Factories that fit small screws with an automatic screwdriver need loose screws turned into single ones, all the same way round, without an operator sorting them. We want a vibratory bowl feeder with its own hopper, on wheels, to stand beside such a screwdriver. An operator tips in a box of screws a few times a shift. Each time the screwdriver calls, the station sends one screw, shank first, through the feed hose and reports that it has gone. If none goes, it stops and says so; it never sends two.

It runs two shifts a day in dry, heated halls. People lean on it and reach into it. One person cleans it weekly and must get the bowl out without taking the hopper off the machine. It sells in the middle of the market.

We build assembly equipment, with machining, sheet-metal, welding and electrical shops. Suppliers cast, mould, print, harden, coat and make circuit boards, and we buy standard automation parts.

| Item | Target or limit |
|---|---|
| Volume | 200 a year |
| Screw | M3 x 8 pan head, ISO 7045: head 5.6 wide, 2.4 high |
| Output | at least 25 a minute |
| Hopper | at least 4 kg of screws |
| Size, closed for work | 850 x 650, 750 mm high, castors turned any way |
| Mass, empty | at most 60 kg |
| Stability, hopper full | 150 N down on any edge, hopper in any position |
| Moving parts within a hand's reach | at most 75 N |
| Top of the mains housing | no gap of 1 mm or more (IP4X, EN 60204-1) |
| Mains | 230 V, 50 Hz, C14 inlet |
| Air | 5 to 6 bar, 6 mm tube |
| Screwdriver | feed hose of 8 mm bore; 24 V PNP signals, five-pin M12 socket |

## Design

**How much may stand in the bowl**

Four kilograms of these screws, at 0.8 g each, is 5,000 screws, or 200 minutes at 25 a minute. The first question is how much of that the bowl can carry.

A magnet pulls on both half-waves of 50 Hz mains, 100 times a second. That costs little power if the springs are tuned close by. I use three packs of two spring-steel leaves, 26 x 1 with 41.5 free, leaning 20° at a radius of 72. I estimate 6,760 N m/rad with the give of their clamps. The bowl's side has about 0.0205 kg m² and 3.7 kg, the base 0.042 kg m² and 9 kg. The lean lifts the bowl 72 x tan 20° = 26 mm per radian. Together that acts as 0.0138 + 2.6 x 0.026² = 0.0156 kg m², and √(6760 / 0.0156) / 2π = 105 Hz.

Put the whole 4 kg in the bowl, counted as a solid disc of 80 radius, and the same sum gives about 89 Hz. The tuning would cross 100 Hz as the bowl emptied, and the feed would wander. So the bowl works with about 0.3 kg, and the hopper doles out the rest.

A plain gravity chute can't dole: it fills the bowl until it chokes. A vibrating trough can, but it needs a second tuned drive whose load runs from nothing to 4 kg. A belt simply stands still under the heap. Mine is 68 wide on Ø30 rollers. A 10 rpm motor through 24:36 teeth moves it 10 x 24/36 x π x 31.2 = 650 mm a minute. A gate and a rubber curtain thin the stream. A level sensor starts the belt.

The base is turned from cast iron. In aluminium the same shape would have less inertia than the bowl, and the base would swing further than the bowl does.

**A bowl that a sensor can look through**

A welded stainless bowl wears well, but a capacitive sensor can't see through metal, and anything hung over the heap is in the way of the chute. I choose black cast polyamide, turned and then milled on five axes; a mould doesn't pay at 200 a year. The sensor looks through a thinned patch of wall. The track rises 32 a turn for 1¾ turns; on the last, a narrow place and a wiper leave one file.

Polyamide creeps under a screw. Three nested disc springs of 1,010 N each keep about 3 kN on the foot, which bears only on a ring from Ø120 to Ø144, where friction has the longest lever.

**One screw, and proof of it**

A pan-head screw sorts itself if its shank can fall into a slot. The outlet track has a 3.4 slot, and the heads ride on its edges. Two air jets lie 3.6 above it. Their 1.5 bores clear the 2.4 heads by 0.45, so they pass over the screws that hang and blow back those that lie.

The slot has to cross from the shaking bowl to a fixed escapement. If it ended at the bowl's edge, a long still queue would have to be pushed from behind. So the track runs on as a tongue between the fixed rails. Its slot is 84 long and holds fifteen screws, which push the last four over a gap of 1 and a step down of 0.4. A full swing of 0.2° moves the tongue's tip about 0.3 along the rails and 0.3 across, where 1 and 1.3 are free.

A gate that opens below the queue is simpler than a slide, but two screws can follow each other through. I carry the first screw sideways in a slide with an 18 stroke. A ramp parts it from the next, and a cam moves it off its notch to a bore that lets the head fall. A light beam crosses the middle of the 6.8 drop bore. A 5.6 head can't pass without covering it. Only then does the slide return, shut the bore and let air blow the screw down the hose. With no signal the station stops and makes no second stroke.

The slide's gap is open to a finger, so the 75 N limit picks the cylinder. At 6 bar a 12 bore pushes π/4 x 12² x 0.6 = 68 N; a 16 bore would push 121 N.

**Elbows, and a hopper that tips**

The bowl comes out upward, and the hopper's chute is over it. A hopper that lifts off means handling a full bin, so mine tips back 60° on a 20 mm bar. Two disc springs drag on the bar with about 12 N m, against about 9 from the full hopper, so it stays where it is left. The lid's tongue sits under a steel roof and stays shut on the heap.

Tipped, the hopper's top corner is 452 from the bowl's axis, and that sets the wheels. I estimate 55 kg full, centred 35 toward the hopper. Castors under the frame's corners, with their wheels trailed inward, would let it tip at 55 x 9.81 x 80 / 336 = 128 N. Foot plates that carry the castors 17.5 outside the corners raise that to 55 x 9.81 x 120 / 297 = 218 N.

Height stacks up fast: deck at 265, bowl rim at 480, belt frame from 516, lid knob at 677. Hence castors only 100 high, and controls behind the frame instead of under the drive.

**Making 200 a year**

A welded frame needs a jig, and machining after it. Two rings of 45 slotted aluminium profile, tied by corner angles, are only sawn, tapped and screwed, and most of what they carry hangs on slot nuts. The portal that carries the hopper is 30 profile with a polycarbonate pane.

Bin, chute and control box are 1.5 stainless sheet, laser-cut and bent at one inside radius. The mains box is one folded strip with welded ends. Its cover laps over the top, and only inlet, knob, lamp and host socket pierce that face.

Most blocks, plates and rod clamps are 6061, milled, turned or laser-cut. The queue and the slide run on hardened steel: O1 for track, keeper and slide, case-hardened 16MnCr5 for rails and body. Inside corners there get a 0.5 radius for the quench. Bobbin and coil shell are printed in PA12 powder, since neither repays a mould.

I buy motor, belt, bearings, cylinder, valves, regulator, sensors, power supply, isolators, castors and all fasteners.

Assembly goes upward. The lower ring gets corner angles, castors, floor brackets and valves; then come the upper ring and the control box. The deck arrives with portal and post on it. The drive is built on the bench, where its 0.5 magnet gap is gauged before the rear shroud closes it. Escapement, bowl and keeper follow, and the hopper is pinned in last.

**Against the brief**

- *Volume:* nothing needs a mould. One small case needs its own extrusion, and one press run lasts years.
- *Output:* to be tested. The slide needs only 2 x 18 / 200 = 0.18 s a cycle, so the bowl decides; I expect 30 to 60 a minute.
- *One screw a call, and its proof:* built in as far as the drop bore, to be tested. A screw stuck in the hose would still be reported as gone, and the next call would send a second after it, so a ring sensor must be added on the hose. The host socket has no fault line; a dropped ready signal must say that none went. The control software has yet to run on a board.
- *Hopper:* met. It holds about 1.5 litres, and 4 kg needs about 1.2.
- *Size:* met, about 756 x 556 x 677 with the castors turned outward.
- *Mass:* met by estimate, 51 kg.
- *Stability:* met by estimate, 218 N at the worst position, even without the floor brackets; to be tested. A level push of about 120 N on the hopper's end, against locked castors, would also tip the loose station, and people will lean there. So two brackets, folded from 4 steel, hold the lower ring down at both ends. If someone leans there with 300 N, 650 up, and one bracket takes it all, it pulls with (300 - 120) x 650 / 166 = 705 N. The foot pries on the edge of its washer, 10 beyond the bolt and 35 from the leg, so the anchor feels up to 705 x 35 / 10 = 2,470 N. Each gets an M10 bolt in a sleeve anchor, set flush in concrete and rated for at least 3 kN; bolts, washers and anchors are to lie in the box, but aren't on the parts list yet. The feet stand 4 above the floor, on washers, so the station still rolls when the bolts are out. Each new place needs two new holes, and until the bolts are in, a lean can tip it. That stays open: I ask the buyer whether it may be bolted down wherever it works. If not, the wheels must stand wider than the size limit allows to take such a lean.
- *Hand force:* the slide meets it with 68 N. The belt meets it by estimate: its motor stalls at no more than 0.75 N m, which pulls 0.75 x 36 / 24 / 0.0156 = 72 N. A motor of 1 N m would pull 96 N, and more in a stall. The current trip is set to 0.8 of what the motor draws in a stall, and waits a second so that the belt can start. Whether this motor starts it under a packed heap has to be tested before release. The bowl misses the limit, with peaks of about 235 N, but its rim moves only 0.4 each way. A weaker magnet would swing the bowl less, so I ask the buyer to settle before release: must the limit hold for so short a stroke?
- *Mains housing:* met on the drawing, with 0.3 between lip and box; to be probed.
- *Bowl out with the hopper on:* met. Tip the hopper, take off the keeper, pull one air hose, undo one screw.
- *Mains, air, hose and signals:* met with a C14 inlet, a 6 mm push-in elbow, a five-pin M12 socket and, for the hose, a turned nozzle 8 across.
- *Price:* not costed.

Three weak spots remain. I wanted the leaves under 200 MPa, and at full stroke I estimate 250 to 280, against a fatigue limit near 450. Fretting at the clamps lowers that limit, and two shifts bring ten million swings in two days. So a pack must first run 28 hours at full stroke; if it cracks, it needs longer leaves, and more of them. The bowl's foot should hold 37 N m new but perhaps 21 after creep, with 17 needed, so its screw is checked at each weekly cleaning. The creep must be measured before release, and a fourth disc spring fitted if too little hold is left. And after a belt jam the mains must be switched off and on again, until the belt board gets a reset of its own.

design.py (build123d, millimetres) builds the pieces and their assembly, and ends with product, the parts list, where each made piece names the folder of its shop programs. Its other words: bodies: what moves as one, the first standing still; joins: how the copies of a body hold; joints: a tree, each at 0 in the pose drawn; after: joints that move first; holds_by: the pair that keeps a setting, or hand, or load; stops: copies that meet at the end of a range; couples: gears, screws, belts and cables; rolls: how it runs on the floor; springs: their two ends; order: each copy with the way it comes from, and how far; show: about six seconds of the product at work; comes_out: pulls right out; along: threaded on before the wire is fixed; in_place: wound, tied or threaded where it sits; yearly: how many are made in a year; spec: the ratings, loads, sizes and flows of such a product; drives: what moves each axis; tools: tool points with their payload; harnesses: wires and cables with their ends, holds and runs, cut to length; tolerances: datums, sizes and fits that matter, by piece. Part 1 of 6:

FILE: design.py
"""Screw feeding station: belt hopper, vibratory bowl feeder and air escapement on a low trolley."""

import functools
import itertools
import math

from build123d import *


UP, DOWN, RIGHT, LEFT, BACK, FRONT = (0, 0, 1), (0, 0, -1), (1, 0, 0), (-1, 0, 0), (0, 1, 0), (0, -1, 0)
LOW, HIGH = (Align.CENTER, Align.CENTER, Align.MIN), (Align.CENTER, Align.CENTER, Align.MAX)
SIDES = (-1, 1)
CUT = Mode.SUBTRACT


def sin(degrees):
    return math.sin(math.radians(degrees))


def cos(degrees):
    return math.cos(math.radians(degrees))


def tan(degrees):
    return math.tan(math.radians(degrees))


def polar(radius, angle):
    return radius * cos(angle), radius * sin(angle)


def slanted(x, y, angle, to):
    """The point at x = to of the line through (x, y) that leans by that angle from the y axis."""
    return to, y + (to - x) / tan(angle)


def about(width, middle=0):
    return middle - width / 2, middle + width / 2


def rectangle(xs, ys, radius=0):
    return [(x, y, radius) if radius else (x, y) for x, y in ((xs[0], ys[0]), (xs[1], ys[0]), (xs[1], ys[1]), (xs[0], ys[1]))]


def seat(x, y, z, out=UP, along=None):
    """Where a screw or fitting bears: its z points out of the work, its x along a slot."""
    return Location(Plane((x, y, z), x_dir=along, z_dir=out))


def radial(radius, angle, z):
    return seat(*polar(radius, angle), z, (*polar(1, angle), 0))


def both_ends(length):
    return [seat(0, 0, s * length / 2, (0, 0, s)) for s in SIDES]


def under(seats, depth):
    return [place * Pos(0, 0, -depth) for place in seats]


def nested(place, d, count):
    """Seats of so many disc springs, one in the other, and last that of the screw's head on them."""
    return [place * Pos(0, 0, k * DISC_SPRING[d][1] + DISC_CONE * (k == count)) for k in range(count + 1)]


def within(frames, seats):
    """Each seat in one frame, or in each of a list of frames."""
    return [frame * place for frame in (frames if isinstance(frames, list) else [frames]) for place in seats]


# ---------------------------------------------------------------- sizes: standard parts
PITCH = {3: 0.5, 4: 0.7, 5: 0.8, 6: 1, 8: 1.25, 10: 1.5, 12: 1.75}
CLEAR = {3: 3.4, 4: 4.5, 5: 5.5, 6: 6.6, 8: 9, 10: 11, 12: 13.5}
CAP_HEAD = {3: 5.5, 4: 7, 5: 8.5, 6: 10, 8: 13}
BUTTON_HEAD = {3: 5.7, 4: 7.6, 5: 9.5, 6: 10.5, 8: 14}
HEX_FLATS = {3: 5.5, 4: 7, 5: 8, 8: 13}
HEX_HEAD = {4: 2.8, 5: 3.5, 8: 5.3}
SUNK_HEAD = 2.24  # ISO 10642: head over thread diameter
CORE_THREAD = 26  # depth of the threads in the profiles' ends
G18 = 9.728  # G1/8 pipe thread
GLAND_PITCH, GLAND_THREAD, GLAND_H = 1.5, 7, 20  # cable glands M12
MAGNET_CABLE, HOPPER_CABLE, SENSOR_CABLE, FIBRE = 5.7, 4.7, 4.3, 2.2  # across their jackets
LUG_T = 0.8  # ring terminals
TOOTHED_D, TOOTHED_T = {4: 8, 5: 10, 6: 18}, {4: 0.5, 5: 0.6, 6: 1.4}  # toothed washers under the earth lugs
DISC_SPRING, DISC_CONE = {6: (12.5, 0.7), 8: (16, 0.9)}, 0.1  # DIN 2093 A: outside and thickness; the cone that is left at their rated load
INSERT_L = {3: 6, 4: 8}  # brass threaded inserts
MOUNT_T, MOUNT_H = 2.5, 9  # cable tie mounts
CLINCH_HOLE = 4.2  # for self-clinching nuts and standoffs M3
DOWEL_PRESS = 0.02  # a dowel's tight hole is reamed so much under size
SHEET = 1.5  # stainless sheet of bin, chute and control box; bent at one thickness
EDGE_BREAK = 0.3  # brushed onto the open edges of bin walls and shroud
ROD_D, ROD_PLAY, SLIT = 20, 0.04, 1.5  # stand rods and pivot bar, and the slits of their clamps

# ---------------------------------------------------------------- sizes: trolley and deck
DECK_Z = 265  # deck over the floor
DECK = Pos(0, 0, DECK_Z)  # on the deck, in the bowl's axis
TROLLEY_X, TROLLEY_Y = 59, 4
TROLLEY = DECK * Pos(TROLLEY_X, TROLLEY_Y)
DECK_L, DECK_W, DECK_T = 440, 335, 10
CABLE_PORT, PORT_R = ((135, 174), (0, 111)), 15
DECK_EDGE_THREAD = seat(TROLLEY_X, TROLLEY_Y - DECK_W / 2, -DECK_T / 2, FRONT)
DECK_BONDS = seat(145, TROLLEY_Y + DECK_W / 2, -DECK_T / 2, BACK, LEFT), seat(-88, -50, -DECK_T, DOWN, LEFT)  # earth comes to the bare deck from the box, and goes on to the frame
TIES, TIE_PITCH, TIE_DROP, TIE_BAR_W = 5, 20, 9, 18  # an angle under the port's edge
TIE_BAR_L = TIES * TIE_PITCH
TIE_BAR = Pos(CABLE_PORT[0][0] + 1, TIE_BAR_L / 2, -DECK_T)
TIE_BAR_SCREWS = [seat(6 - TIE_BAR_W, s * (TIE_BAR_L / 2 - 10), -SHEET, DOWN) for s in SIDES]
TIE_SEATS = [seat(2 * SHEET, (k + 0.5) * TIE_PITCH - TIE_BAR_L / 2, -TIE_DROP, RIGHT, BACK) for k in range(TIES)]
FRAME_L, FRAME_W = 454, 358
RAIL = 45
B10 = dict(size=RAIL, mouth=10.2, lip=6, floor=13, wide=20, core=10.2, web=2.5, corner=3)  # slot B10
PAD_T, FOOT_T, GUSSET, GUSSET_SCREW = 5, 10, 105, 85
CASTOR_H, CASTOR_D, CASTOR_W, CASTOR_TRAIL, CASTOR_STEM = 100, 75, 25, 30, 15
UPPER_TOP = -DECK_T - PAD_T
LOWER_BOTTOM = CASTOR_H + FOOT_T - DECK_Z
LOWER_TOP = LOWER_BOTTOM + RAIL
RING_Z = LOWER_TOP - RAIL / 2, UPPER_TOP - RAIL / 2
RAIL_X, RAIL_Y = (FRAME_L - RAIL) / 2, (FRAME_W - RAIL) / 2
GUIDE_LEG, GUIDE_T, GUIDE_TOP, GUIDE_LEAD, GUIDE_SCREW = 80, 8, 58, 20, 60
GUIDE_HOLES = {12: RAIL / 2, 8: GUIDE_SCREW}  # screw, and how far from the corner
CORNERS = [TROLLEY * Pos(sx * FRAME_L / 2, sy * FRAME_W / 2) * Rot(0, 0, turn) for sx, sy, turn in ((1, 1, 0), (-1, 1, 90), (-1, -1, 180), (1, -1, 270))]
GUSSET_HOLES = ((-GUSSET_SCREW, -RAIL / 2), RIGHT), ((-RAIL / 2, -GUSSET_SCREW), BACK)
PAD_SCREWS = [seat(*at, -DECK_T, UP, slot) for at, slot in GUSSET_HOLES]
FOOT_SCREWS = [seat(*at, LOWER_BOTTOM - FOOT_T, DOWN, slot) for at, slot in GUSSET_HOLES]
DECK_SPOT_D, DECK_SPOT = 14, 2  # spot faces, so that the screws run through their nuts
DECK_SCREWS = [seat(sx * RAIL_X, sy * RAIL_Y, -DECK_SPOT, UP, RIGHT) for sx in SIDES for sy in SIDES]
GUIDE_BOLTS = [seat(sx * (FRAME_L / 2 + GUIDE_T), sy * RAIL_Y, z, (sx, 0, 0)) for sx in SIDES for sy in SIDES for z in RING_Z]
GUIDE_SCREWS = [seat(sx * (FRAME_L / 2 + GUIDE_T), sy * (FRAME_W / 2 - GUIDE_SCREW), z, (sx, 0, 0), BACK) for sx in SIDES for sy in SIDES for z in RING_Z]
CASTOR_OUT, OUTRIGGER = 17.5, 35  # the foot plates carry the castors outside the frame's corners, against the hopper's overhang
CASTORS = [TROLLEY * Pos(sx * (FRAME_L / 2 + CASTOR_OUT), sy * (FRAME_W / 2 + CASTOR_OUT), LOWER_BOTTOM - FOOT_T) * Rot(0, 0, 90 + 90 * sx) for sx in SIDES for sy in SIDES]
CASTOR_THREAD = seat(CASTOR_OUT, CASTOR_OUT, FOOT_T)
ANCHOR_T, ANCHOR_GAP, ANCHOR_W, ANCHOR_REACH, ANCHOR_TOP = 4, 4, 80, 42, 150  # floor brackets; washers fill the gap under their feet
FLOOR_BRACKETS = [TROLLEY * Pos(s * FRAME_L / 2, 0, -DECK_Z) * Rot(0, 0, 90 - 90 * s) for s in SIDES]
ANCHOR_SCREWS = [seat(ANCHOR_T, s * 25, RING_Z[0] + DECK_Z, RIGHT, BACK) for s in SIDES]
ANCHOR_HOLE = seat(27, 0, ANCHOR_GAP + ANCHOR_T)

# ---------------------------------------------------------------- sizes: controls behind the trolley, valves under the deck
TRAY_T, TRAY_X, TRAY_Y = 4, (68, FRAME_L / 2 - 5), (44, 116)  # the feed hose passes straight down in front of it
TRAY = TROLLEY * Pos(0, 0, LOWER_TOP + TRAY_T)
TRAY_SCREWS = [seat(RAIL_X, y, 0, UP, BACK) for y in about(50, sum(TRAY_Y) / 2)]
BOND_SCREW = seat(-FRAME_L / 2, -80, RING_Z[1], LEFT, BACK)
# The box stands on the rear rail: switch, knob and lamp on top, the cover toward the back, the field plugs in the open below
BOX_L, BOX_W, BOX_H, BOX_RIM, BOX_X, BOX_Z = 200, 170, 75, 14, -51, 45
SEAL_T, SEAL_SQUEEZE, COVER_LIP, COVER_PLAY = 3, 1, 12, 0.3  # the cover seats on the box's welded ends and presses a foam strip on each rim; its lip laps over the top
BOX_IN, RIM_Z, SEAL_W = BOX_L - 2 * SHEET, BOX_H - SEAL_T + SEAL_SQUEEZE, BOX_RIM - 2 * SHEET
SEAL_Y, SEAL_HOLES = (BOX_W + SEAL_W) / 2 - BOX_RIM, [seat(k * 75, 0, 0) for k in (-1, 0, 1)]
BOX_ENDS, BOX_SEALS = [Pos(s * (BOX_L - SHEET) / 2) for s in SIDES], [Pos(0, s * SEAL_Y, BOX_H) for s in SIDES]
BOX_TRAY_T, BOX_TRAY_Y = 6, (UPPER_TOP - RAIL - BOX_Z, 70)
BOX = TROLLEY * seat(BOX_X, FRAME_W / 2 + BOX_TRAY_T, BOX_Z, BACK, LEFT)
BOX_TRAY_SCREWS = [seat(k * 70, RING_Z[1] - BOX_Z, 0, UP, RIGHT) for k in (-1, 0, 1)]
BOX_SCREWS = [seat(x, s * 60, SHEET) for x in (-30, 62) for s in SIDES]
BOX_COVER_SCREWS = within(BOX_SEALS, under(SEAL_HOLES, -SHEET))
AMPLIFIER = 66, 32, 10  # the amplifiers of the two part sensors lie one on the other on the tray's front, fibres up and keys to the right
AMPLIFIERS = [seat(-82, 31, -BOX_TRAY_T - k * AMPLIFIER[2], DOWN, BACK) for k in (0, 1)]
AMPLIFIER_HOLES = [seat(s * 18, 0, AMPLIFIER[2]) for s in SIDES]
AMPLIFIER_PORTS, AMPLIFIER_LEAD = [seat(AMPLIFIER[0] / 2, s * 3.5, AMPLIFIER[2] / 2, RIGHT) for s in SIDES], seat(-AMPLIFIER[0] / 2, 0, AMPLIFIER[2] / 2, LEFT)
AMPLIFIER_SCREWS = within(AMPLIFIERS[-1], AMPLIFIER_HOLES)
SOCKET_THREAD, SOCKET_Z, SOCKET_PITCH, SOCKET_ROWS = 16, (-15, 4), 21, (57, 32)  # M12 female panel sockets, staggered for the fingers
FIELD = "level", "part", "at rails", "pocket", "valves", "hopper"
MAGNET_SOCKET, *FIELD_SOCKETS = (seat(SOCKET_PITCH * k - 41, -BOX_W / 2, SOCKET_ROWS[k % 2], FRONT, RIGHT) for k in range(len(FIELD) + 1))
SOCKETS = {**dict(zip(FIELD, FIELD_SOCKETS)), "host": seat(32, BOX_W / 2, 26, BACK, RIGHT)}
INLET, INLET_CUT, INLET_DEPTH, TAB_L = seat(-65, BOX_W / 2, 26, BACK, RIGHT), (47, 27.5), 24, 8
INLET_TABS = {net: seat(x, y, -INLET_DEPTH - TAB_L, DOWN, RIGHT) for net, x, y in (("L", 10, 0), ("N", 19, 0), ("PE", -10, 0))}
SPEED_POT, POT_TAGS = seat(0, BOX_W / 2 - SHEET, 26, BACK, LEFT), seat(0, 18, -8, BACK, RIGHT)
POT_SWEEP, SPEED_TICKS, TICK_R, TICK, ENGRAVED = 300, 11, 14, (4, 0.6), 0.3  # the scale round the speed knob
LAMP, LAMP_THREAD, LAMP_L = seat(54, BOX_W / 2, 38, BACK, RIGHT), 8, 18
EARTH_STUDS = [seat(-88, 46, SHEET, UP, FRONT), seat(-66, 40, SHEET, UP, FRONT), seat(2, -60, SHEET, UP, LEFT), seat(-18, 64, SHEET, UP, FRONT),
               seat(-75, -BOX_W / 2, 18, FRONT, LEFT), seat(20, 55, BOX_H, DOWN, LEFT)]  # for inlet, power supply, magnet, cover and deck, and on the cover
SUPPLY_AT, SUPPLY_SIZE, SUPPLY_HOLES, SUPPLY_STEP, TERMINAL_PITCH = Pos(-68, -33, SHEET), (51, 78, 28), 55, 14, 7.62
SUPPLY_SCREWS = [SUPPLY_AT * seat(0, s * SUPPLY_HOLES / 2, -SHEET, DOWN) for s in SIDES]
TERMINALS = {net: seat((k - 2) * TERMINAL_PITCH, (SUPPLY_SIZE[1] - SUPPLY_STEP) / 2, 15, UP, BACK) for k, net in enumerate(("L", "N", "PE", "GND", "SUPPLY"))}
BOARD_T, BOARD_SIZE, BOARD_EDGE, STANDOFF_H = 1.6, (120, 90), 4.5, 8
BOARD_AT = Pos(30, -5, STANDOFF_H)
BOARD_SCREWS = [seat(sx * (BOARD_SIZE[0] / 2 - BOARD_EDGE), sy * (BOARD_SIZE[1] / 2 - BOARD_EDGE), BOARD_T) for sx in SIDES for sy in SIDES]
STANDOFFS = within(BOARD_AT, under(BOARD_SCREWS, BOARD_T + STANDOFF_H))
HEADERS = {  # J1 onward on the controller board, with their nets from pin 1
    "mains": ("L", "N"), "supply": ("L", "N"), "magnet": ("L", "COIL"), "24 V": ("GND", "SUPPLY"), "feed rate": ("GND", "RATE", "RATE_TOP"),
    "level": ("+24V", "GND", "LEVEL"), "part": ("+24V", "GND", "PART"), "at rails": ("+24V", "GND", "AT_RAILS"), "pocket": ("+24V", "GND", "LOADED"),
    "valves": ("+24V", "SLIDE", "POCKET", "BLOW", "JET"), "host": ("ENABLE", "GND", "CALL", "READY", "SENT"), "hopper": ("+24V", "GND", "BELT"), "lamp": ("+24V", "LAMP"),
}
BELT_HEADERS = {"hopper": HEADERS["hopper"], "motor": ("+24V", "MOTOR")}
VALVES_AT, MANIFOLD, VALVE, VALVE_PITCH, LINK_BOX = Pos(102, 74), (56, 60, 20), (80, 10, 24), 12, 18
VALVE_SCREWS = [seat(s * 22, -24, MANIFOLD[2]) for s in SIDES]
VALVE_OUTLETS = [seat(s * 6, k * VALVE_PITCH, MANIFOLD[2] + VALVE[2]) for k, s in ((0, 1), (0, -1), (-1, -1), (-1, 1), (1, -1))]  # in the order of the throttles
VALVE_SUPPLY, *VALVE_EXHAUSTS = (seat(x, MANIFOLD[1] / 2, MANIFOLD[2] / 2, BACK) for x in (0, -17, 17))
VALVE_SOCKET = seat(VALVE[0] / 2, 36, 30, LEFT)
FITTING_H, ELBOW_MOUTH, ELBOW_D, NIPPLE_L, PORT_Z = 15, seat(21, 0, 14, RIGHT), 12.8, 6, -16
# Regulator and shut-off valve hang in a shelf beside the box, knobs up; the filter's drain stays above the frame's underside
AIR_PANEL_X, AIR_PANEL_W, AIR_PANEL_H, AIR_PANEL_Z = (-24, 61), 50, 32, -57
AIR_PANEL = TROLLEY * Pos(91, FRAME_W / 2, AIR_PANEL_Z)
AIR_PANEL_SCREWS = [seat(x, SHEET, RING_Z[1] - AIR_PANEL_Z, BACK, RIGHT) for x in about(65, sum(AIR_PANEL_X) / 2)]
REGULATOR_AT, REGULATOR_NECK, REGULATOR_W = Pos(0, 28), 30, 40
REGULATOR_PORTS = [seat(*polar(REGULATOR_W / 2, angle), PORT_Z, (*polar(1, angle), 0), (*polar(1, angle + 90), 0)) for angle in (180, 0, 90)]  # out, in, gauge
REGULATOR_OUT, NIPPLE, GAUGE = within(AIR_PANEL * REGULATOR_AT, REGULATOR_PORTS)
SHUT_OFF_W, SHUT_OFF_NECK, DIAL_D, DIAL_Z = 30, 16, 34, 29
SHUT_OFF = REGULATOR_AT * Pos((REGULATOR_W + SHUT_OFF_W) / 2 + NIPPLE_L, 0)
SHUT_OFF_IN, SHUT_OFF_OUT = (seat(s * SHUT_OFF_W / 2, 0, PORT_Z, (s, 0, 0), BACK) for s in (1, -1))
SHUT_OFF_VENT = seat(0, 0, -SHUT_OFF_W, DOWN)

# ---------------------------------------------------------------- sizes: vibratory drive
PLATE_W, PLATE_T, PLATE_HOLES, PLATE_HOLE, SPOT_FACE = 200, 20, 170, 11, (26, 2)
PLATE_SCREWS = [seat(sx * PLATE_HOLES / 2, sy * PLATE_HOLES / 2, PLATE_T) for sx in SIDES for sy in SIDES]
DRIVE_R, SHROUD_T, SHROUD_Z = 95, 1, (22, 106)
BASE_R, BASE_Z = DRIVE_R - SHROUD_T, (26, 80)
BUFFER, BUFFER_ROOM, BUFFER_STUD, BUFFER_CIRCLE = 20, 26, 18, 130
BUFFERS = [seat(*polar(BUFFER_CIRCLE / 2, angle), PLATE_T) for angle in (105, 225, 345)]
BUFFER_SCREWS, BUFFER_SEATS = (within(BUFFERS, [seat(0, 0, z, DOWN)]) for z in (-10.5, BUFFER))
SEAM, SEAM_STRIP, SEAM_SCREW, SHROUD_SCREW, SHROUD_SCREW_Z = -144, (-149, -134), -139, -41, (37, 67)  # degrees round the axis
SHROUD_HALF, GLAND_HOLE = (SEAM + 0.3, SEAM + 179.7), 19
SEAM_SCREWS = [radial(DRIVE_R + SHROUD_T, SEAM_SCREW + half, z) for half in (0, 180) for z in SHROUD_SCREW_Z]
SHROUD_SCREWS = [radial(DRIVE_R, SHROUD_SCREW + half, SHROUD_SCREW_Z[0]) for half in (0, 180)]
CABLE_ANGLE = 8
DRIVE_GLAND = radial(BASE_R - 1, CABLE_ANGLE, SHROUD_SCREW_Z[0])
RISER_R = 65
RISER = [seat(*polar(RISER_R, CABLE_ANGLE), BASE_Z[1])], 20, BASE_Z[1]  # the cable comes up through the base here
EARTH_SCREW, EARTH_SPOT = seat(*polar(RISER_R, 135), BASE_Z[1], UP, (*polar(1, 8), 0)), 10  # spot-faced through the paint
# Three packs of two leaves lean back against the feed, which runs clockwise. Bent flatwise and edgewise, and with the give of clamps and carrier, they make 6760 N m/rad;
# between bowl (0.0205 kg m2, 3.7 kg) and base (0.042 kg m2, 9 kg) that tunes to 105 Hz empty and 104 at work: the magnet's full pull at 100 Hz then gives the working swing
PACK_ANGLES = 75, 195, 315
PACKS = [Rot(0, 0, angle) for angle in PACK_ANGLES]
SPRING_R, SPRING_Y, SPRING_Z, LEAN = 72, 1.2, 67, 20
LEAF_W, LEAF_T, LEAF_FREE, LEAF_GRIP, LEAVES, SHIM_T, CLAMP_T = 26, 1, 41.5, 18, 2, 0.5, 6
LEAF_HOLE_X, LEAF_HOLE = 6, (LEAF_FREE + LEAF_GRIP) / 2
SPRING_BOLT = 6, 20  # class 12.9 at 15 N m, on dry leaves: the clamp holds 50 N m, over twice what the twist puts on it
PACK_T = LEAVES * LEAF_T + (LEAVES - 1) * SHIM_T
SPRING = Pos(SPRING_R, SPRING_Y, SPRING_Z) * Rot(90 - LEAN, 0, 0)  # y along the leaves, z out of the lower seat
LEAF_SEATS = [SPRING * Pos(0, 0, k * (LEAF_T + SHIM_T)) for k in range(LEAVES)]
SHIM_SEATS = [leaf * Pos(0, end * LEAF_HOLE, LEAF_T) for leaf in LEAF_SEATS[:-1] for end in SIDES]
CLAMP_SEATS = [SPRING * seat(0, -LEAF_HOLE, PACK_T, UP, RIGHT), SPRING * seat(0, LEAF_HOLE, 0, DOWN, RIGHT)]
SPRING_BOLTS = within(CLAMP_SEATS, [Pos(s * LEAF_HOLE_X, 0, CLAMP_T) for s in SIDES])
POCKET_X, POCKET_W, CHANNEL_W = 57, 20, 14
TOP_Z, CARRIER_T, CARRIER_R, TOP_CHAMFER = (109, 124), 8, 88, 6
BLOCK_SCREWS = [seat(SPRING_R + s * 7.5, -12, TOP_Z[0] + CARRIER_T) for s in SIDES]
TOP_SCREWS = [seat(*polar(73, angle), TOP_Z[1]) for angle in range(0, 360, 90)]
SPANNER_HOLE = [seat(*polar(DRIVE_R - 4, -121), TOP_Z[1])], 4, 5.5
SPIGOT_D, SPIGOT_H = 40, 3  # centres the bowl
BOWL_PIN, BOWL_PIN_L = seat(*polar(55, 45), TOP_Z[0] + CARRIER_T), 16  # keeps the bowl's outlet in line with the rails
# EI 66 magnet in a well of the base
WELL_R, WELL_Z, JACK_GAP, MAGNET_FOOT_T, AIR_GAP = 46, 41, 1.5, 6, 0.5
CORE_W, CORE_H, CORE_LEG, CORE_STACK, BOBBIN_H, BOBBIN_WALL, COIL_BUILD = 66, 44, 11, 30, 32, 1.2, 8.7
COIL_TURNS, COIL_WIRE, BOBBIN_PLAY, CORE_WELD = 2100, 0.28, 0.3, 6
COIL_IN, COIL_OUT, BOBBIN_OUT = BOBBIN_PLAY + BOBBIN_WALL, BOBBIN_PLAY + BOBBIN_WALL + COIL_BUILD, CORE_LEG - 0.4  # off the middle leg
CORE_Z = WELL_Z + JACK_GAP + MAGNET_FOOT_T
COIL = DECK * Pos(0, 0, CORE_Z + CORE_LEG)
SHELL, SHELL_R, SHELL_T, COIL_TAB = (71, 56), 12, 1.2, (4.8, 0.8, 20)  # inside the shell, coil and core are potted against the shaking
# The tabs sit in pockets of the bobbin's thick top flange, whose nose fills a notch of the shell. The winding's two ends come up in slots, and are soldered to the tabs' tails in wells that the resin fills
FOOT_FLANGE_T, TOP_FLANGE_T, TAB_NOSE_W, TAB_NOSE_Y, SOLDER_WELL, LEAD_SLOT, LEAD_OUT = 1.8, 4.4, 20, -30, 5, 1.6, 0.8
WINDING_Z, TUBE_Y = (FOOT_FLANGE_T, BOBBIN_H - TOP_FLANGE_T), -CORE_STACK / 2 - COIL_IN
TAB_X, TAB_Y, TAB_Z, TAB_EYE = 6, TUBE_Y - 1, BOBBIN_H - TOP_FLANGE_T / 2, 2
LEAD_X, LEAD_Y = (TAB_NOSE_W + LEAD_SLOT) / 2, (TUBE_Y - LEAD_OUT, TUBE_Y - COIL_BUILD + LEAD_OUT)  # start and finish
COIL_TABS = [seat(s * TAB_X, TAB_Y, TAB_Z, FRONT, RIGHT) for s in SIDES]
ARMATURE_Z = CORE_Z + CORE_H + AIR_GAP
ARMATURE_PLATE_T = TOP_Z[0] - ARMATURE_Z - CORE_LEG
MAGNET_SCREWS = [seat(0, s * 34, BASE_Z[0] + 4, DOWN) for s in SIDES]
JACK_L = 12
JACK_SCREWS = [seat(sx * 25, sy * 22, WELL_Z + JACK_GAP - JACK_L, DOWN) for sx in SIDES for sy in SIDES]
GAP_KEY_HOLES = [seat(screw.position.X, screw.position.Y, PLATE_T) for screw in MAGNET_SCREWS + JACK_SCREWS]  # the key sets the magnet's gap through these
ARMATURE_SCREWS = [seat(sx * 24, sy * 24, ARMATURE_Z + CORE_LEG, DOWN) for sx in SIDES for sy in SIDES]

# ---------------------------------------------------------------- sizes: bowl, tooled for M3 x 8 pan head screws
BOWL = DECK * Pos(0, 0, TOP_Z[1])
BOWL_R, BOWL_H = 117, 91
BOWL_WALL = [(72, 0), (86, 29), (104, 43, 25), (BOWL_R, 68, 33), (BOWL_R, BOWL_H - 1), (BOWL_R - 1, BOWL_H)]  # radius, height, blend
# The track climbs clockwise; its turns are counted from under the outlet, where its wall has TRACK_R
TRACK_R, TRACK_START, TRACK_STEP, TRACK_RISE, TRACK_FILLET = 87, -0.75, 12, 32, 3
FLOOR_Z, HUB_R, HUB_Z, CAP_Z, CAP_T, CONE_R = 23, 20, 31, 27, 10, 64
FOOT_HOLLOW_D, FOOT_HOLLOW_H = 120, 0.5  # the foot bears on its outer ring, whose friction carries the twist
CAP_SPRINGS, CAP_RECESS = 3, (16.5, 3)  # nested disc springs press with 3 kN and follow the plastic as it creeps
CAP_SPRING = Pos(0, 0, CAP_Z + CAP_T - CAP_RECESS[1])
CAP_SEAT = 2 * HUB_R + 0.4
# The track's wall: turn, lean, and how far it is set back for the bay that catches what falls off the outlet
TRACK_WALL = [(TRACK_START - 1, 5, 0), (0, 5, 0), (0.04, 5, 6), (0.08, 5, 8), (0.17, 12, 1), (0.21, 24, 0), (0.42, 19, 0), (0.6, 34, 0), (1, 28, 0)]
SCREW_NOTCHES = within(TOP_SCREWS, [seat(0, 0, -TOP_Z[1], DOWN)]), 10, 6
BOWL_PIN_HOLE = [seat(BOWL_PIN.position.X, BOWL_PIN.position.Y, 0, DOWN)], 5.2, 12
TRACK_Z = FLOOR_Z + TRACK_RISE * (1 - TRACK_START)
OUTLET_ANGLE, OUTLET_R = 63, 93  # the track leaves along the tangent here
OUTLET_AT = Rot(0, 0, OUTLET_ANGLE - 90) * Pos(0, OUTLET_R, TRACK_Z)  # x along the rails, z = 0 where the heads ride
OUTLET = BOWL * OUTLET_AT
SHANK_SLOT, SLOT_DEPTH, HEAD_BORE = 3.4, 10, 6.2
QUENCH_R = 0.5  # inside corners of hardened pieces
INSERT_X, INSERT_Y, INSERT_T, INSERT_BEVEL, SLOT_X = (4, 56), (-7, 17), 13, 3.2, 14
TONGUE_R, MOUTH_BEVEL = 1.2, 0.8  # tongue and rails clear each other up to two and a half times the working swing
TONGUE_X, TONGUE_W, CUTTER_R = 98, 7.4, 2.1  # the vibrating slot runs on between the fixed rails: fifteen screws in it push four
TRACK_PINS, TRACK_PIN_L, TRACK_PIN_HOLE = [seat(x, y, -INSERT_T) for x, y in ((9, 13), (44, 5.5))], 10, 2.9  # dowels of 3, tight in the plastic
INSERT_SEAT = (INSERT_X[0], INSERT_X[1] + 10), (INSERT_Y[0], 40)
JET_X, JET_Y, JET_H, NOSE_X, NOSE_Y = (10, 41), (3, 17), 16, 17, (9, 10)  # the nose begins behind the bowl's wall
JET_SCREWS = [seat(x, 10, 6) for x in (14.5, 31)]
JET_PORT, JET_D, JET_Z = seat(23, JET_Y[1], 8, BACK, DOWN), 1.5, 3.6  # the jets lie low, to pass over the M3 heads that hang and strike the screws that lie
JET_MOUTHS = [seat(JET_PORT.position.X + x, JET_Y[0], JET_Z, FRONT) for x in (0, 7)], 5, 1
GALLERY_X, GALLERY_Y, GALLERY_W, GALLERY_H, JET_FEED = (21, 32), 6.15, 2.4, 4.5, 2  # a groove in the guide's underside feeds both jets
JET_RISER = [seat(JET_PORT.position.X, GALLERY_Y, 0, DOWN)], JET_FEED, JET_PORT.position.Z + 1.5
RELIEF = [(INSERT_X[1], 40), (INSERT_X[1], -8), (74, -20, 60), (87, -40, 20), (102, -48, 20), (122, -75), (150, -75), (150, 40)]  # room for rails and escapement
RIM_GUIDE_R, RIM_GUIDE_H, RIM_GUIDE = 104, 7, (59, 115)
RIM_SCREWS = [seat(*polar(111, angle), BOWL_H + RIM_GUIDE_H) for angle in (85, 108)]
NARROWS, NARROWS_D, WIPER_T = seat(*polar(80, 170), 45), 18, 1
WIPER_SKEW, WIPER_BLADE = 40, (-35, -11)
WIPER_AT = Rot(0, 0, 135) * Pos(112, 0, BOWL_H) * Rot(0, 0, WIPER_SKEW)
WIPER_SCREWS = [seat(*polar(run, 90 - WIPER_SKEW), WIPER_T) for run in (0, 10)]
BOWL_INSERTS = {3: within(OUTLET_AT, under(JET_SCREWS, JET_SCREWS[0].position.Z + INSERT_T)) + within(WIPER_AT, under(WIPER_SCREWS, WIPER_T)), 4: under(RIM_SCREWS, RIM_GUIDE_H)}
WORK_HEAD, WORK_L, WORK_LEAN = 5.6, 8, 9.7
WORKPIECES = [Rot(0, 0, OUTLET_ANGLE - run) * Pos(radius, 0, FLOOR_Z + TRACK_RISE * (run / 360 - TRACK_START) + WORK_HEAD / 2 * cos(WORK_LEAN)) * Rot(0, 90 - WORK_LEAN, 0)
              for radius, run in ((91, 19), (92, 23), (92, 33), (91.5, 37), (90.5, 41))]

# ---------------------------------------------------------------- sizes: stand and level sensor
POST_AT, POST_H, POST_SCREW = Pos(185, -53), 177, seat(0, 0, -DECK_T, DOWN)
LINK_L, LINK_R, LINK_H, LUG_OUT, LUG_H, LUG_R, LUG_L, NUT_SINK = 65, 18, 32, 21, 18, 8, 34, 6.5
LUG_X = about(LINK_L + 2 * LUG_OUT + LUG_H, LINK_L / 2)
LINK_BORES = [seat(x, 0, LINK_H / 2) for x in (0, LINK_L)]
LINK_BOLTS = [seat(x, LUG_L / 2, 0, BACK) for x in (-LUG_OUT, LINK_L + LUG_OUT)]
LINK_NUTS = [seat(x, NUT_SINK - LUG_L / 2, 0, FRONT, RIGHT) for x in (-LUG_OUT, LINK_L + LUG_OUT)]
LINK_HOLES = [seat(LINK_L / 2 + s * 19, -LINK_R, -6, FRONT, RIGHT) for s in SIDES]
STEP_DOWN = 0.4  # the rails are set so far under the outlet, which swings and settles on its isolators
LOWER_LINK_Z, LOWER_LINK_ANGLE, UPPER_LINK_Z, UPPER_LINK_ANGLE = 85, 206, 146 - STEP_DOWN, 130
LINKS = [DECK * POST_AT * Pos(0, 0, LOWER_LINK_Z) * Rot(0, 0, LOWER_LINK_ANGLE), DECK * POST_AT * Pos(0, 0, UPPER_LINK_Z) * Rot(0, 0, UPPER_LINK_ANGLE + 180) * Pos(-LINK_L, 0)]
STUB = DECK * POST_AT * Pos(*polar(LINK_L, UPPER_LINK_ANGLE), UPPER_LINK_Z + LINK_H / 2)
SENSOR_POST = DECK * POST_AT * Pos(*polar(LINK_L, LOWER_LINK_ANGLE), LOWER_LINK_Z - LINK_H / 2)
CLIP_T, CLIP_W, CLIP_REACH = 1.2, 10, 10
SENSOR_CLIP = LINKS[0] * LINK_HOLES[1]  # for the level sensor's cable
SENSOR_POST_H, SENSOR_SHOULDER, SENSOR_PIN = 112, 74, 12
SENSOR = SENSOR_POST * Pos(0, 0, 89) * Rot(0, 0, -15)
HOLDER_R, HOLDER_X = 11, (-14, 18)
HOLDER_SCREW = seat(12, -6, 0, FRONT)
ARM_X, ARM_Y = (-20, HOLDER_X[0]), (-11, 36)
ARM_SCREW, CLIP_SCREW = seat(ARM_X[0], 0, 0, LEFT), seat(sum(ARM_X) / 2, 31, HOLDER_R)
SENSOR_BOX = (-56, ARM_X[0]), (-7, 61), (-13, 11)  # its side looks through the bowl's wall at the heap on the floor, 9 away
SENSOR_FLAT, SENSOR_FLAT_Z = ((SENSOR_BOX[0][0] - 2, 0), (-40, 130)), SENSOR_BOX[2][1] + 2  # the wall is thinned there, open downward
SENSOR_PLUG = seat(-41, SENSOR_BOX[1][0], 2, FRONT, (0.6, 0, -0.8))
SENSOR_SCREWS = [seat(ARM_X[1], 17, z, RIGHT) for z in (-4, 6)]

# ---------------------------------------------------------------- sizes: escapement
ESCAPEMENT_X, RAIL_GAP = 109, 1
ESCAPEMENT = OUTLET * Pos(ESCAPEMENT_X, 0, -STEP_DOWN)
BODY_W, BODY_H, BODY_Y, FLANGE_W, FLANGE_T, END_T, SOLE_T = 28, 33, (-40, 50), 42, 10, 8, 8
BODY_SECTION = [(0, 0), (0, -BODY_H), (FLANGE_W, -BODY_H), (FLANGE_W, FLANGE_T - BODY_H), (BODY_W, FLANGE_T - BODY_H, QUENCH_R), (BODY_W, 0)]
WAY_X, LEDGE_Z, WAY_Z, SLIDE_PLAY, SLIDE_TOP, WAY_BEVEL = (8, 14, 24), -4, -14, 0.03, -0.1, 0.8
WAY_HOLLOWS, WAY_RIDGE = (1, 3, 4), (2,)  # among the corners of its section
# The screw hangs by its head in a notch of the slide. On the way out a cam in the cover moves it along the notch to a bore that lets the head through
STROKE, POCKET_AT, DROP_AT, SLIDE_BORE, DROP_BORE, CAM_ANGLE = 18, 11, 17.5, 6.4, 6.8, 30
RAMP_X, SHANK_Z = 6, -8.8  # the body's slot opens into a ramp that parts the first shank from the next and keeps it upright
SHANK_WAY = [(-8, -SHANK_SLOT / 2), (DROP_AT + 2, -SHANK_SLOT / 2), slanted(RAMP_X, SHANK_SLOT / 2, CAM_ANGLE, DROP_AT + 2), (RAMP_X, SHANK_SLOT / 2), (-8, SHANK_SLOT / 2)]
CYLINDER_STROKE, HOOK_PLAY = 20, 0.4  # the slide meets both its stops before the piston meets its own
ROD_TRAVEL = (CYLINDER_STROKE + STROKE) / 2
RELEASE, DROP, LIFTING_HOLE = seat(DROP_AT, 0, 0), seat(DROP_AT, STROKE, 0), ([seat(15, -18, 0)], 2.5, 2.5)
POCKET_AIR, BLOW_AIR = 2, 3.3  # air passages
CYLINDER_W, CYLINDER_L, CYLINDER_HOLES, CYLINDER_CAP, PISTON_ROD, ROD_OUT = 27.5, 55, 16, 12, 6, 4.5
RAM_X, RAM_Z = 20.5, -7.5
CYLINDER_AT = seat(RAM_X, BODY_Y[1] + END_T, RAM_Z, FRONT, RIGHT)
CYLINDER_THREADS = [seat(sx * CYLINDER_HOLES / 2, sy * CYLINDER_HOLES / 2, 0) for sx in SIDES for sy in SIDES]
CYLINDER_PORTS = [seat(0, -CYLINDER_W / 2, z, FRONT, (1, 0, -1)) for z in (-CYLINDER_CAP / 2, CYLINDER_CAP / 2 - CYLINDER_L)]
SWITCH_AT = Pos(2.25 - CYLINDER_W / 2, 0, 12 - CYLINDER_L / 2)  # sees the slide at the rails
CYLINDER_SCREWS = within(CYLINDER_AT, under(CYLINDER_THREADS, -END_T))
HEAD_PLATE_X, HEAD_PLATE_TOP = (-3, 43), 11
HEAD_PLATE_SCREWS = [seat(x, BODY_Y[1] + END_T, -28, BACK) for x in (5, 36)]
TAG_SCREW, TAG_THREAD = (seat(x, BODY_Y[1] + END_T / 2, HEAD_PLATE_TOP) for x in (7, RAM_X))
COUPLING, HOOK_Z = seat(RAM_X, BODY_Y[1] - STROKE - 3, RAM_Z, FRONT), (RAM_Z + 2, RAM_Z + 3.5)
STOP_SCREW, STOP_CAP_SCREW = seat(13, BODY_Y[0] - END_T, -18, FRONT), seat(23, BODY_Y[0] - END_T, -27, FRONT)
BODY_SCREWS = [seat(35, s * 32, FLANGE_T - BODY_H) for s in SIDES]
STUB_SCREW = ESCAPEMENT.inverse() * STUB * Pos(0, 0, SOLE_T)
POCKET_PORT, BLOW_PORT, EXTENSION_L = seat(BODY_W, STROKE, -5, RIGHT, BACK), seat(FLANGE_W, STROKE, -27.5, RIGHT, BACK), 13
# Back at the rails, the slide shuts the drop bore and leads the air in over the screw's head
POCKET_RISER = [seat(DROP_AT, STROKE, WAY_Z, DOWN)], BLOW_AIR, POCKET_PORT.position.Z - WAY_Z + 1.5
BLOW_DEPTH, INJECTOR = 19, ([seat(DROP_AT, STROKE, -BODY_H - 0.5, (-1, 0, -1))], 2.5, 9)  # its jet slants down the bore, draws the screw in and drives it on
NOZZLE_AT, NOZZLE_L, NOZZLE_NECK, NOZZLE_RELIEF, NOZZLE_MOUTH = seat(DROP_AT, STROKE, -BODY_H - SOLE_T, DOWN), 22, 8.4, 2, 7.8
# The part sensors see by light, through plastic fibres. A beam crosses the middle of the drop bore, which every head covers
DROP_EYES, DROP_EYE, BEAM_HOLE = [seat(0, STROKE, -18, LEFT), seat(BODY_W, STROKE, -18, RIGHT)], (3, 4, 8), 1.5  # a fibre's head: thread, length in the body and out of it
# A reflex head looks up at the tip of a screw that is home in the notch, 0.8 away; without one it looks through the notch at the cover, 12 away
POCKET_EYE, SENSOR_WELL = (4, 14, 9), 12
POCKET_SENSOR = seat(POCKET_AT, 0, SHANK_Z - POCKET_EYE[1], DOWN)
WELL_OUTLINE = rectangle(about(SENSOR_WELL, POCKET_SENSOR.position.X), about(SENSOR_WELL, POCKET_SENSOR.position.Y), 4)
FEED_X, FEED_W, FEED_H = INSERT_X[1] + RAIL_GAP - ESCAPEMENT_X, 9, 23
THROAT_X, TONGUE_ROOM, FLARE = TONGUE_X + RAIL_GAP - ESCAPEMENT_X, (10, 14), (2, 0.7)  # the rails stand clear of the tongue, and their slot begins flared
FEED_SCREWS = [seat(x, FEED_W, -18, BACK) for x in (-14, -30)]
BRIDGE_X, BRIDGE_Y, BRIDGE_H, KEEPER_Z, KEEPER_W = (-21, -9), (-27, 5), 19, (3.3, 6.3), 10
KEEPER_MOUTH, KEEPER_LEAD = 4.8, 15  # height and angle of the lead-in
BRIDGE_BOLT, KEEPER_SCREW = seat(sum(BRIDGE_X) / 2, -19, BRIDGE_H), seat(sum(BRIDGE_X) / 2, 0, KEEPER_Z[0] + 14)
FEED_FOOT_SCREW, FEED_PIN, FEED_PIN_L = seat(BRIDGE_X[0], -22, -18.5, LEFT), seat(-6, -8, -18.5, RIGHT), 16
COVER_X, COVER_Y, COVER_Z = (-6, 18), (11, BODY_Y[1]), (5, 8)
COVER_NOSE = [(7.5, COVER_Y[0], 3.2), (7.5, -5), (15.5, -5), (15.5, 2, 3.2), (22.5, 14), (22.5, 22), (COVER_X[1], 26, 3.2)]
HEAD_STOP, CAM_END, FENCE_END = POCKET_AT + WORK_HEAD / 2, (DROP_AT - 2.9, 16.8), (DROP_AT + SLIDE_BORE / 2, 15.2)  # walls of the head's tunnel
TUNNEL = [(RAMP_X, -HEAD_BORE / 2), (HEAD_STOP, -HEAD_BORE / 2, 2.6), slanted(*FENCE_END, CAM_ANGLE, HEAD_STOP), (*FENCE_END, 2.6),
          *[(x, STROKE + SLIDE_BORE / 2, 2.6) for x, _ in (FENCE_END, CAM_END)], CAM_END, slanted(*CAM_END, CAM_ANGLE, RAMP_X)]
COVER_BOLT, COVER_HOLE = seat(4, 39, COVER_Z[1]), 4.1  # the close hole and the cylinder plate place the cover
FED_SCREW, QUEUE = Pos(DROP_AT, STROKE, -38), [Pos(WAY_X[0] - SHANK_SLOT / 2 - k * (WORK_HEAD + 0.1), 0) for k in range(3)]

# ---------------------------------------------------------------- sizes: portal and hopper mount
BAR = 30
B8 = dict(size=BAR, mouth=8.2, lip=2.2, floor=9, wide=16.5, core=6.8, web=1.6, corner=2)  # slot B8
PORTAL_X, PORTAL_W, PORTAL_H = -146, 268, 244
PORTAL_AT = Pos(PORTAL_X, TROLLEY_Y)
PORTAL = DECK * PORTAL_AT
UPRIGHT_Y = (PORTAL_W - BAR) / 2
UPRIGHT_SCREWS = [seat(0, s * UPRIGHT_Y, -DECK_T, DOWN) for s in SIDES]
SILL_SCREWS = [seat(0, s * 60, -DECK_T, DOWN, BACK) for s in SIDES]
LINTEL_SCREWS = [seat(0, s * UPRIGHT_Y, PORTAL_H - BAR + B8["lip"]) for s in SIDES]
KEY_HOLE, KEY_HOLES = 6.5, [seat(0, BAR / 2, s * UPRIGHT_Y, BACK) for s in SIDES]  # the key reaches the lintel's screws through these
UPRIGHT_HOLE = seat(0, -BAR / 2, 25 - (PORTAL_H - BAR) / 2, FRONT)
WINDOW, PANE_T, PANE_LAP = (PORTAL_W - 2 * BAR, PORTAL_H - 2 * BAR), 4, 5
TIE_MOUNTS = [PORTAL * seat(-BAR / 2, UPRIGHT_Y, 100, LEFT, UP), TROLLEY * seat(-FRAME_L / 2, 91, RING_Z[1], LEFT, UP)]  # for the hopper's cable
PANE_AT = PORTAL * seat(0, 0, PORTAL_H / 2, RIGHT, BACK)
HOPPER_X, HOPPER_Y = -369, -20
REST_L, REST_W, REST_T = 128, 26, 7
REST = DECK * Pos(PORTAL_X, HOPPER_Y, PORTAL_H)
REST_SCREWS = [seat(0, s * 22, REST_T, UP, BACK) for s in SIDES]
BRACKET_T, BRACKET_H, BRACKET_REACH, BRACKET_NOSE, BRACKET_FOOT, BRACKET_FOOT_T, BRACKET_HOLES = 15, 34, 61, 25, 66, 8, 48
PIVOT_X, PIVOT_Z = PORTAL_X - BAR / 2 - BRACKET_REACH, PORTAL_H - BAR / 2 - BRACKET_HOLES / 2
PIVOT = DECK * Pos(PIVOT_X, TROLLEY_Y, PIVOT_Z)
PIVOT_L = 2 * UPRIGHT_Y + BRACKET_T + 0.4
BRACKETS = [PIVOT * Pos(0, s * UPRIGHT_Y) for s in SIDES]
BRACKET_SCREWS = [seat(BRACKET_REACH - BRACKET_FOOT_T, 0, s * BRACKET_HOLES / 2, LEFT, slot) for s, slot in ((-1, UP), (1, BACK))]
BRACKET_PINCH = seat(-17, 0, -BRACKET_H / 2, DOWN, (*polar(1, -47), 0))
DRAG_SPRINGS = 2  # nested disc springs pinch the rear bracket with 1.3 kN: its drag holds the full hopper at any tilt
TILT, HORN_L, HORN_OFF = -60, 68, PORTAL_H - BAR - PIVOT_Z  # the hopper tips back until the saddle's horn lies flat under the lintel
PIVOT_ENDS = [PIVOT * seat(0, s * PIVOT_L / 2, 0, (0, s, 0)) for s in SIDES]
SOLEPLATE_X, SOLEPLATE_T = (103, 206), 10
SADDLE = DECK * Pos(PIVOT_X, HOPPER_Y, PIVOT_Z)
SADDLE_W, SADDLE_R, SADDLE_FLANGE, SADDLE_FLANGE_T, SADDLE_LUG, SADDLE_DROP = 30, 17, 32, 8, 12, 33
SADDLE_H = PORTAL_H + REST_T - SOLEPLATE_T - PIVOT_Z
SADDLE_SCREWS = [seat(s * 25, 0, SADDLE_H - SADDLE_FLANGE_T, DOWN) for s in SIDES]
SADDLE_PINCH = seat(-SADDLE_LUG, 0, -25, LEFT)

# ---------------------------------------------------------------- sizes: belt hopper
HOPPER = DECK * Pos(HOPPER_X, HOPPER_Y, PORTAL_H + REST_T)  # under the rear end of the belt frame
BEAM_L, BEAM_H, BEAM_OUT, BEAM_IN = 300, 50, 50, 35

ROLLER_D, ROLLER_Z, DRIVE_X, IDLER_X, ROLLER_L = 30, 23, 59, 279, 69
BELT_T, BELT_W = 1.2, 68
CROWN, CROWN_L = 0.2, 12  # the drive roller tapers toward its ends, so that the belt runs true
JOURNAL, BEARING_D, BEARING_W, BEARING_SHOULDER = 10, 19, 5, 12.8  # bearing 6800
BEARING_SEAT, BEARING_EYE = BEARING_D - 0.015, 16  # N7, and the hole behind it
GEAR_ROOM, MODULE, PINION_TEETH, WHEEL_TEETH, GEAR_W, BACKLASH, KEY = 7.5, 1, 24, 36, 6, 0.08, 3
KEY_SEAT, KEYWAY = JOURNAL / 2 - 1.8, JOURNAL / 2 + 1.4
BEARING_Y = BEAM_IN + GEAR_ROOM
GEAR_Y = -BEAM_IN - 0.5
MOTOR_X = DRIVE_X - MODULE * (PINION_TEETH + WHEEL_TEETH) / 2
MOTOR_PLATE_X, MOTOR_PLATE_T, MOTOR_PLATE_H = (2, 41), 10, 46
MOTOR_D, MOTOR_OFF, MOTOR_RING, MOTOR_SHAFT, MOTOR_FLAT = 37, 7, 31, 6, 2.5
MOTOR_BOSS, SHAFT_ROOM, TERMINAL_ROOM = 12, (MOTOR_SHAFT + 2, 12), seat(MOTOR_X - MOTOR_OFF + 2, BEAM_IN, ROLLER_Z - 2, FRONT)
MOTOR_AT = seat(MOTOR_X, MOTOR_PLATE_T - BEAM_IN, ROLLER_Z, FRONT, DOWN)
PINION_BORE, PINION_FLAT = MOTOR_SHAFT + 0.03, MOTOR_FLAT + 0.02  # the pinion slides on: the flat drives it, and plate and beam shut it in
MOTOR_THREADS = [Pos(0, -MOTOR_OFF) * seat(*polar(MOTOR_RING / 2, angle), 0) for angle in (30, 150, 270)]
MOTOR_SCREWS = within(MOTOR_AT, under(MOTOR_THREADS, -5))
MOTOR_PLATE_SCREW, MOTOR_PLATE_PIN = seat(9, -BEAM_OUT, 12, FRONT), seat(12, -BEAM_IN - 8, 41, BACK)
BED_X, BED_T, BED_Z, BED_PIN_L = (78, 259), 10, 32.9, 24
BED_SCREWS = [seat(x, s * BEAM_OUT, BED_Z, (0, s, 0)) for s in SIDES for x in (97, 168.5, 240)]
BED_PINS = [seat(x, s * BEAM_OUT, BED_Z, (0, s, 0)) for s in SIDES for x in (133, 204)]
BED_PIN_HOLE, BED_PIN_ZONE = 5.02, 0.02  # the beams slide over the bed's m6 dowels; each pair of holes is reamed in one set-up, within that zone
TAKE_UP, TENSION_Y, HOLDER_HOLES = 21, 43, ((181, 39), (207, 19))
SPARE_THREADS = [seat(x, BEAM_OUT, z, BACK) for x, z in ((204, 41), (254, 31), (254, 43))]  # for attachments, on the rear beam
AXLE_THREADS = [seat(JOURNAL / 2, 0, s * TENSION_Y, RIGHT) for s in SIDES]
TENSION_SCREWS = [seat(BEAM_L, s * TENSION_Y, ROLLER_Z, RIGHT) for s in SIDES]
SOLEPLATE_SCREWS = [seat(x, s * 44, -SOLEPLATE_T, DOWN) for s in SIDES for x in (113, 132, 196)]
BIN_OUT, BIN_TOP, BIN_NOSE, LID_T, LID_X, KNOB_X = 45, 135, 280, 5, (24, 276), 141
ROOF_X = 68  # the rear cover is folded over the bin's rear end
LID_PLAY, LID_DRAW = 0.3, LID_X[1] - LID_X[0]  # the lid's tongue lies between that roof and a ledge, so it stays shut on the heap when the hopper is tipped; it is drawn out forward
KNOB_SCREW, KNOB_THREAD = seat(KNOB_X, 0, 3.4, DOWN), 6  # its head is sunk, so that it passes over the front panel
BIN_IN, LID_Z, LID_TONGUE_T, LID_LEAD = BIN_OUT - SHEET, BIN_TOP - LID_T, LID_T - SHEET - LID_PLAY, 2
SLOPE, SLOPE_TOP, SLOPE_HOLES, SLOPE_OFF, TAB_R = 49, (9, 118), 78, 9, 6
SLOPE_FOOT = SLOPE_TOP[0] + SLOPE_HOLES * cos(SLOPE), SLOPE_TOP[1] - SLOPE_HOLES * sin(SLOPE)
BIN_SCREWS = [seat(x, s * BIN_OUT, z, (0, s, 0)) for s in SIDES for x, z in (SLOPE_TOP, SLOPE_FOOT, (266, 118), (283, 75))]
STRIP_T, STRIP_X, STRIP_L, STRIP_IN, STRIP_HOLE_Y, STRIP_HOLES = 1, 182, 224, 31.5, 38.5, 72
BELT_TOP = ROLLER_Z + ROLLER_D / 2 + BELT_T
STRIPS = [Pos(STRIP_X, 0, BEAM_H + SHEET) * Rot(0, 0, turn) for turn in (180, 0)]
STRIP_SCREWS = [seat(k * STRIP_HOLES, STRIP_HOLE_Y, STRIP_T) for k in (-1, 0, 1)]
REAR_SCREWS = [seat(0, s * 39, z, LEFT) for s in SIDES for z in (5, 32)]
PANEL_X, PANEL_Z, MOUTH_W, MOUTH_Z = 257, 66, 56, 80
GATE_W, GATE_Z, GATE_LIFT, CURTAIN_T = 61, (56, 113), 12, 1.5
GATE_STUD = seat(PANEL_X, 0, 98, RIGHT, UP)
CURTAIN_SCREWS = [seat(PANEL_X + SHEET, s * 20, 62, LEFT) for s in SIDES]
CASE_X, CASE_Y, CASE_H, CASE_WALL, CASE_ROOF, CASE_FLOOR, CASE_END_T = (17, 59), (-47, 47), 79, 3, 8, 5, 3
CASE_MID, CASE_SCREW_Z = sum(CASE_X) / 2, (-4.5, -64)
CASE_ENDS = [seat(CASE_MID, CASE_Y[0], 0, FRONT, RIGHT), seat(CASE_MID, CASE_Y[1], 0, BACK, LEFT)]
CASE_END_SCREWS = [seat(0, z, CASE_END_T) for z in CASE_SCREW_Z]
CASE_SCREWS = [seat(x, MOTOR_PLATE_T / 2 - BEAM_IN, -CASE_ROOF, DOWN) for x in (24, 36)]
CASE_GLAND, LEAD_HOLE = seat(49, 15, -CASE_H, DOWN), ([seat(CASE_MID, 26, 0)], 10)
CARD_X, CARD_Y, CARD_GROOVE = 24, (-26.3, 46.7), 2  # the belt's circuit board
CHUTE_X, CHUTE_Z, CHUTE_SLOPE, CHUTE_TAPER = 276, 6, 10, 6
WORKING_SLOPE = 28  # pushed down for work, the chute's heel meets the beams: dry screws slide, and the lip stays 11 over a full bowl's heap
CHUTE_FLOOR, CHUTE_KNEE, CHUTE_L, CHEEK_H = -16.5, 24.5, 115, 87
CHUTE = HOPPER * Pos(CHUTE_X, 0, CHUTE_Z) * Rot(0, CHUTE_SLOPE, 0)
WAVE_T = 0.5
CHUTE_SCREWS = [seat(CHUTE_X, s * (BEAM_OUT + SHEET + WAVE_T), CHUTE_Z, (0, s, 0)) for s in SIDES]


# ---------------------------------------------------------------- features, used inside BuildPart
def outline(plane, points):
    """A closed sketch through (x, y) or (x, y, corner radius)."""
    with BuildSketch(plane, mode=Mode.PRIVATE) as sketch:
        Polygon(*[point[:2] for point in points], align=None)
        for x, y, radius in (point for point in points if len(point) == 3):
            fillet(sketch.vertices().sort_by_distance((x, y, 0))[0], radius)
    return sketch.sketch


def prism(plane, points, height, mode=Mode.ADD):
    extrude(outline(plane, points), amount=height, dir=plane.z_dir, mode=mode)


def across(points, ys, mode=Mode.ADD):
    """An outline in x and z, extruded from one y to the other."""
    prism(Plane.XZ.offset(-max(ys)), points, abs(ys[1] - ys[0]), mode)


def block(xs, ys, zs, mode=Mode.ADD, radius=0, frame=Pos()):
    prism(Plane(frame).offset(min(zs)), rectangle(xs, ys, radius), abs(zs[1] - zs[0]), mode)


def channel(points, zs):
    """A cut from the first height to its floor at the second, with the floor's edges rounded for the quench."""
    cut = extrude(outline(Plane.XY.offset(zs[0]), points), amount=zs[1] - zs[0], dir=UP, mode=Mode.PRIVATE).solid()
    add(cut.fillet(QUENCH_R, cut.edges().filter_by_position(Axis.Z, *about(0.1, zs[1]))), mode=CUT)
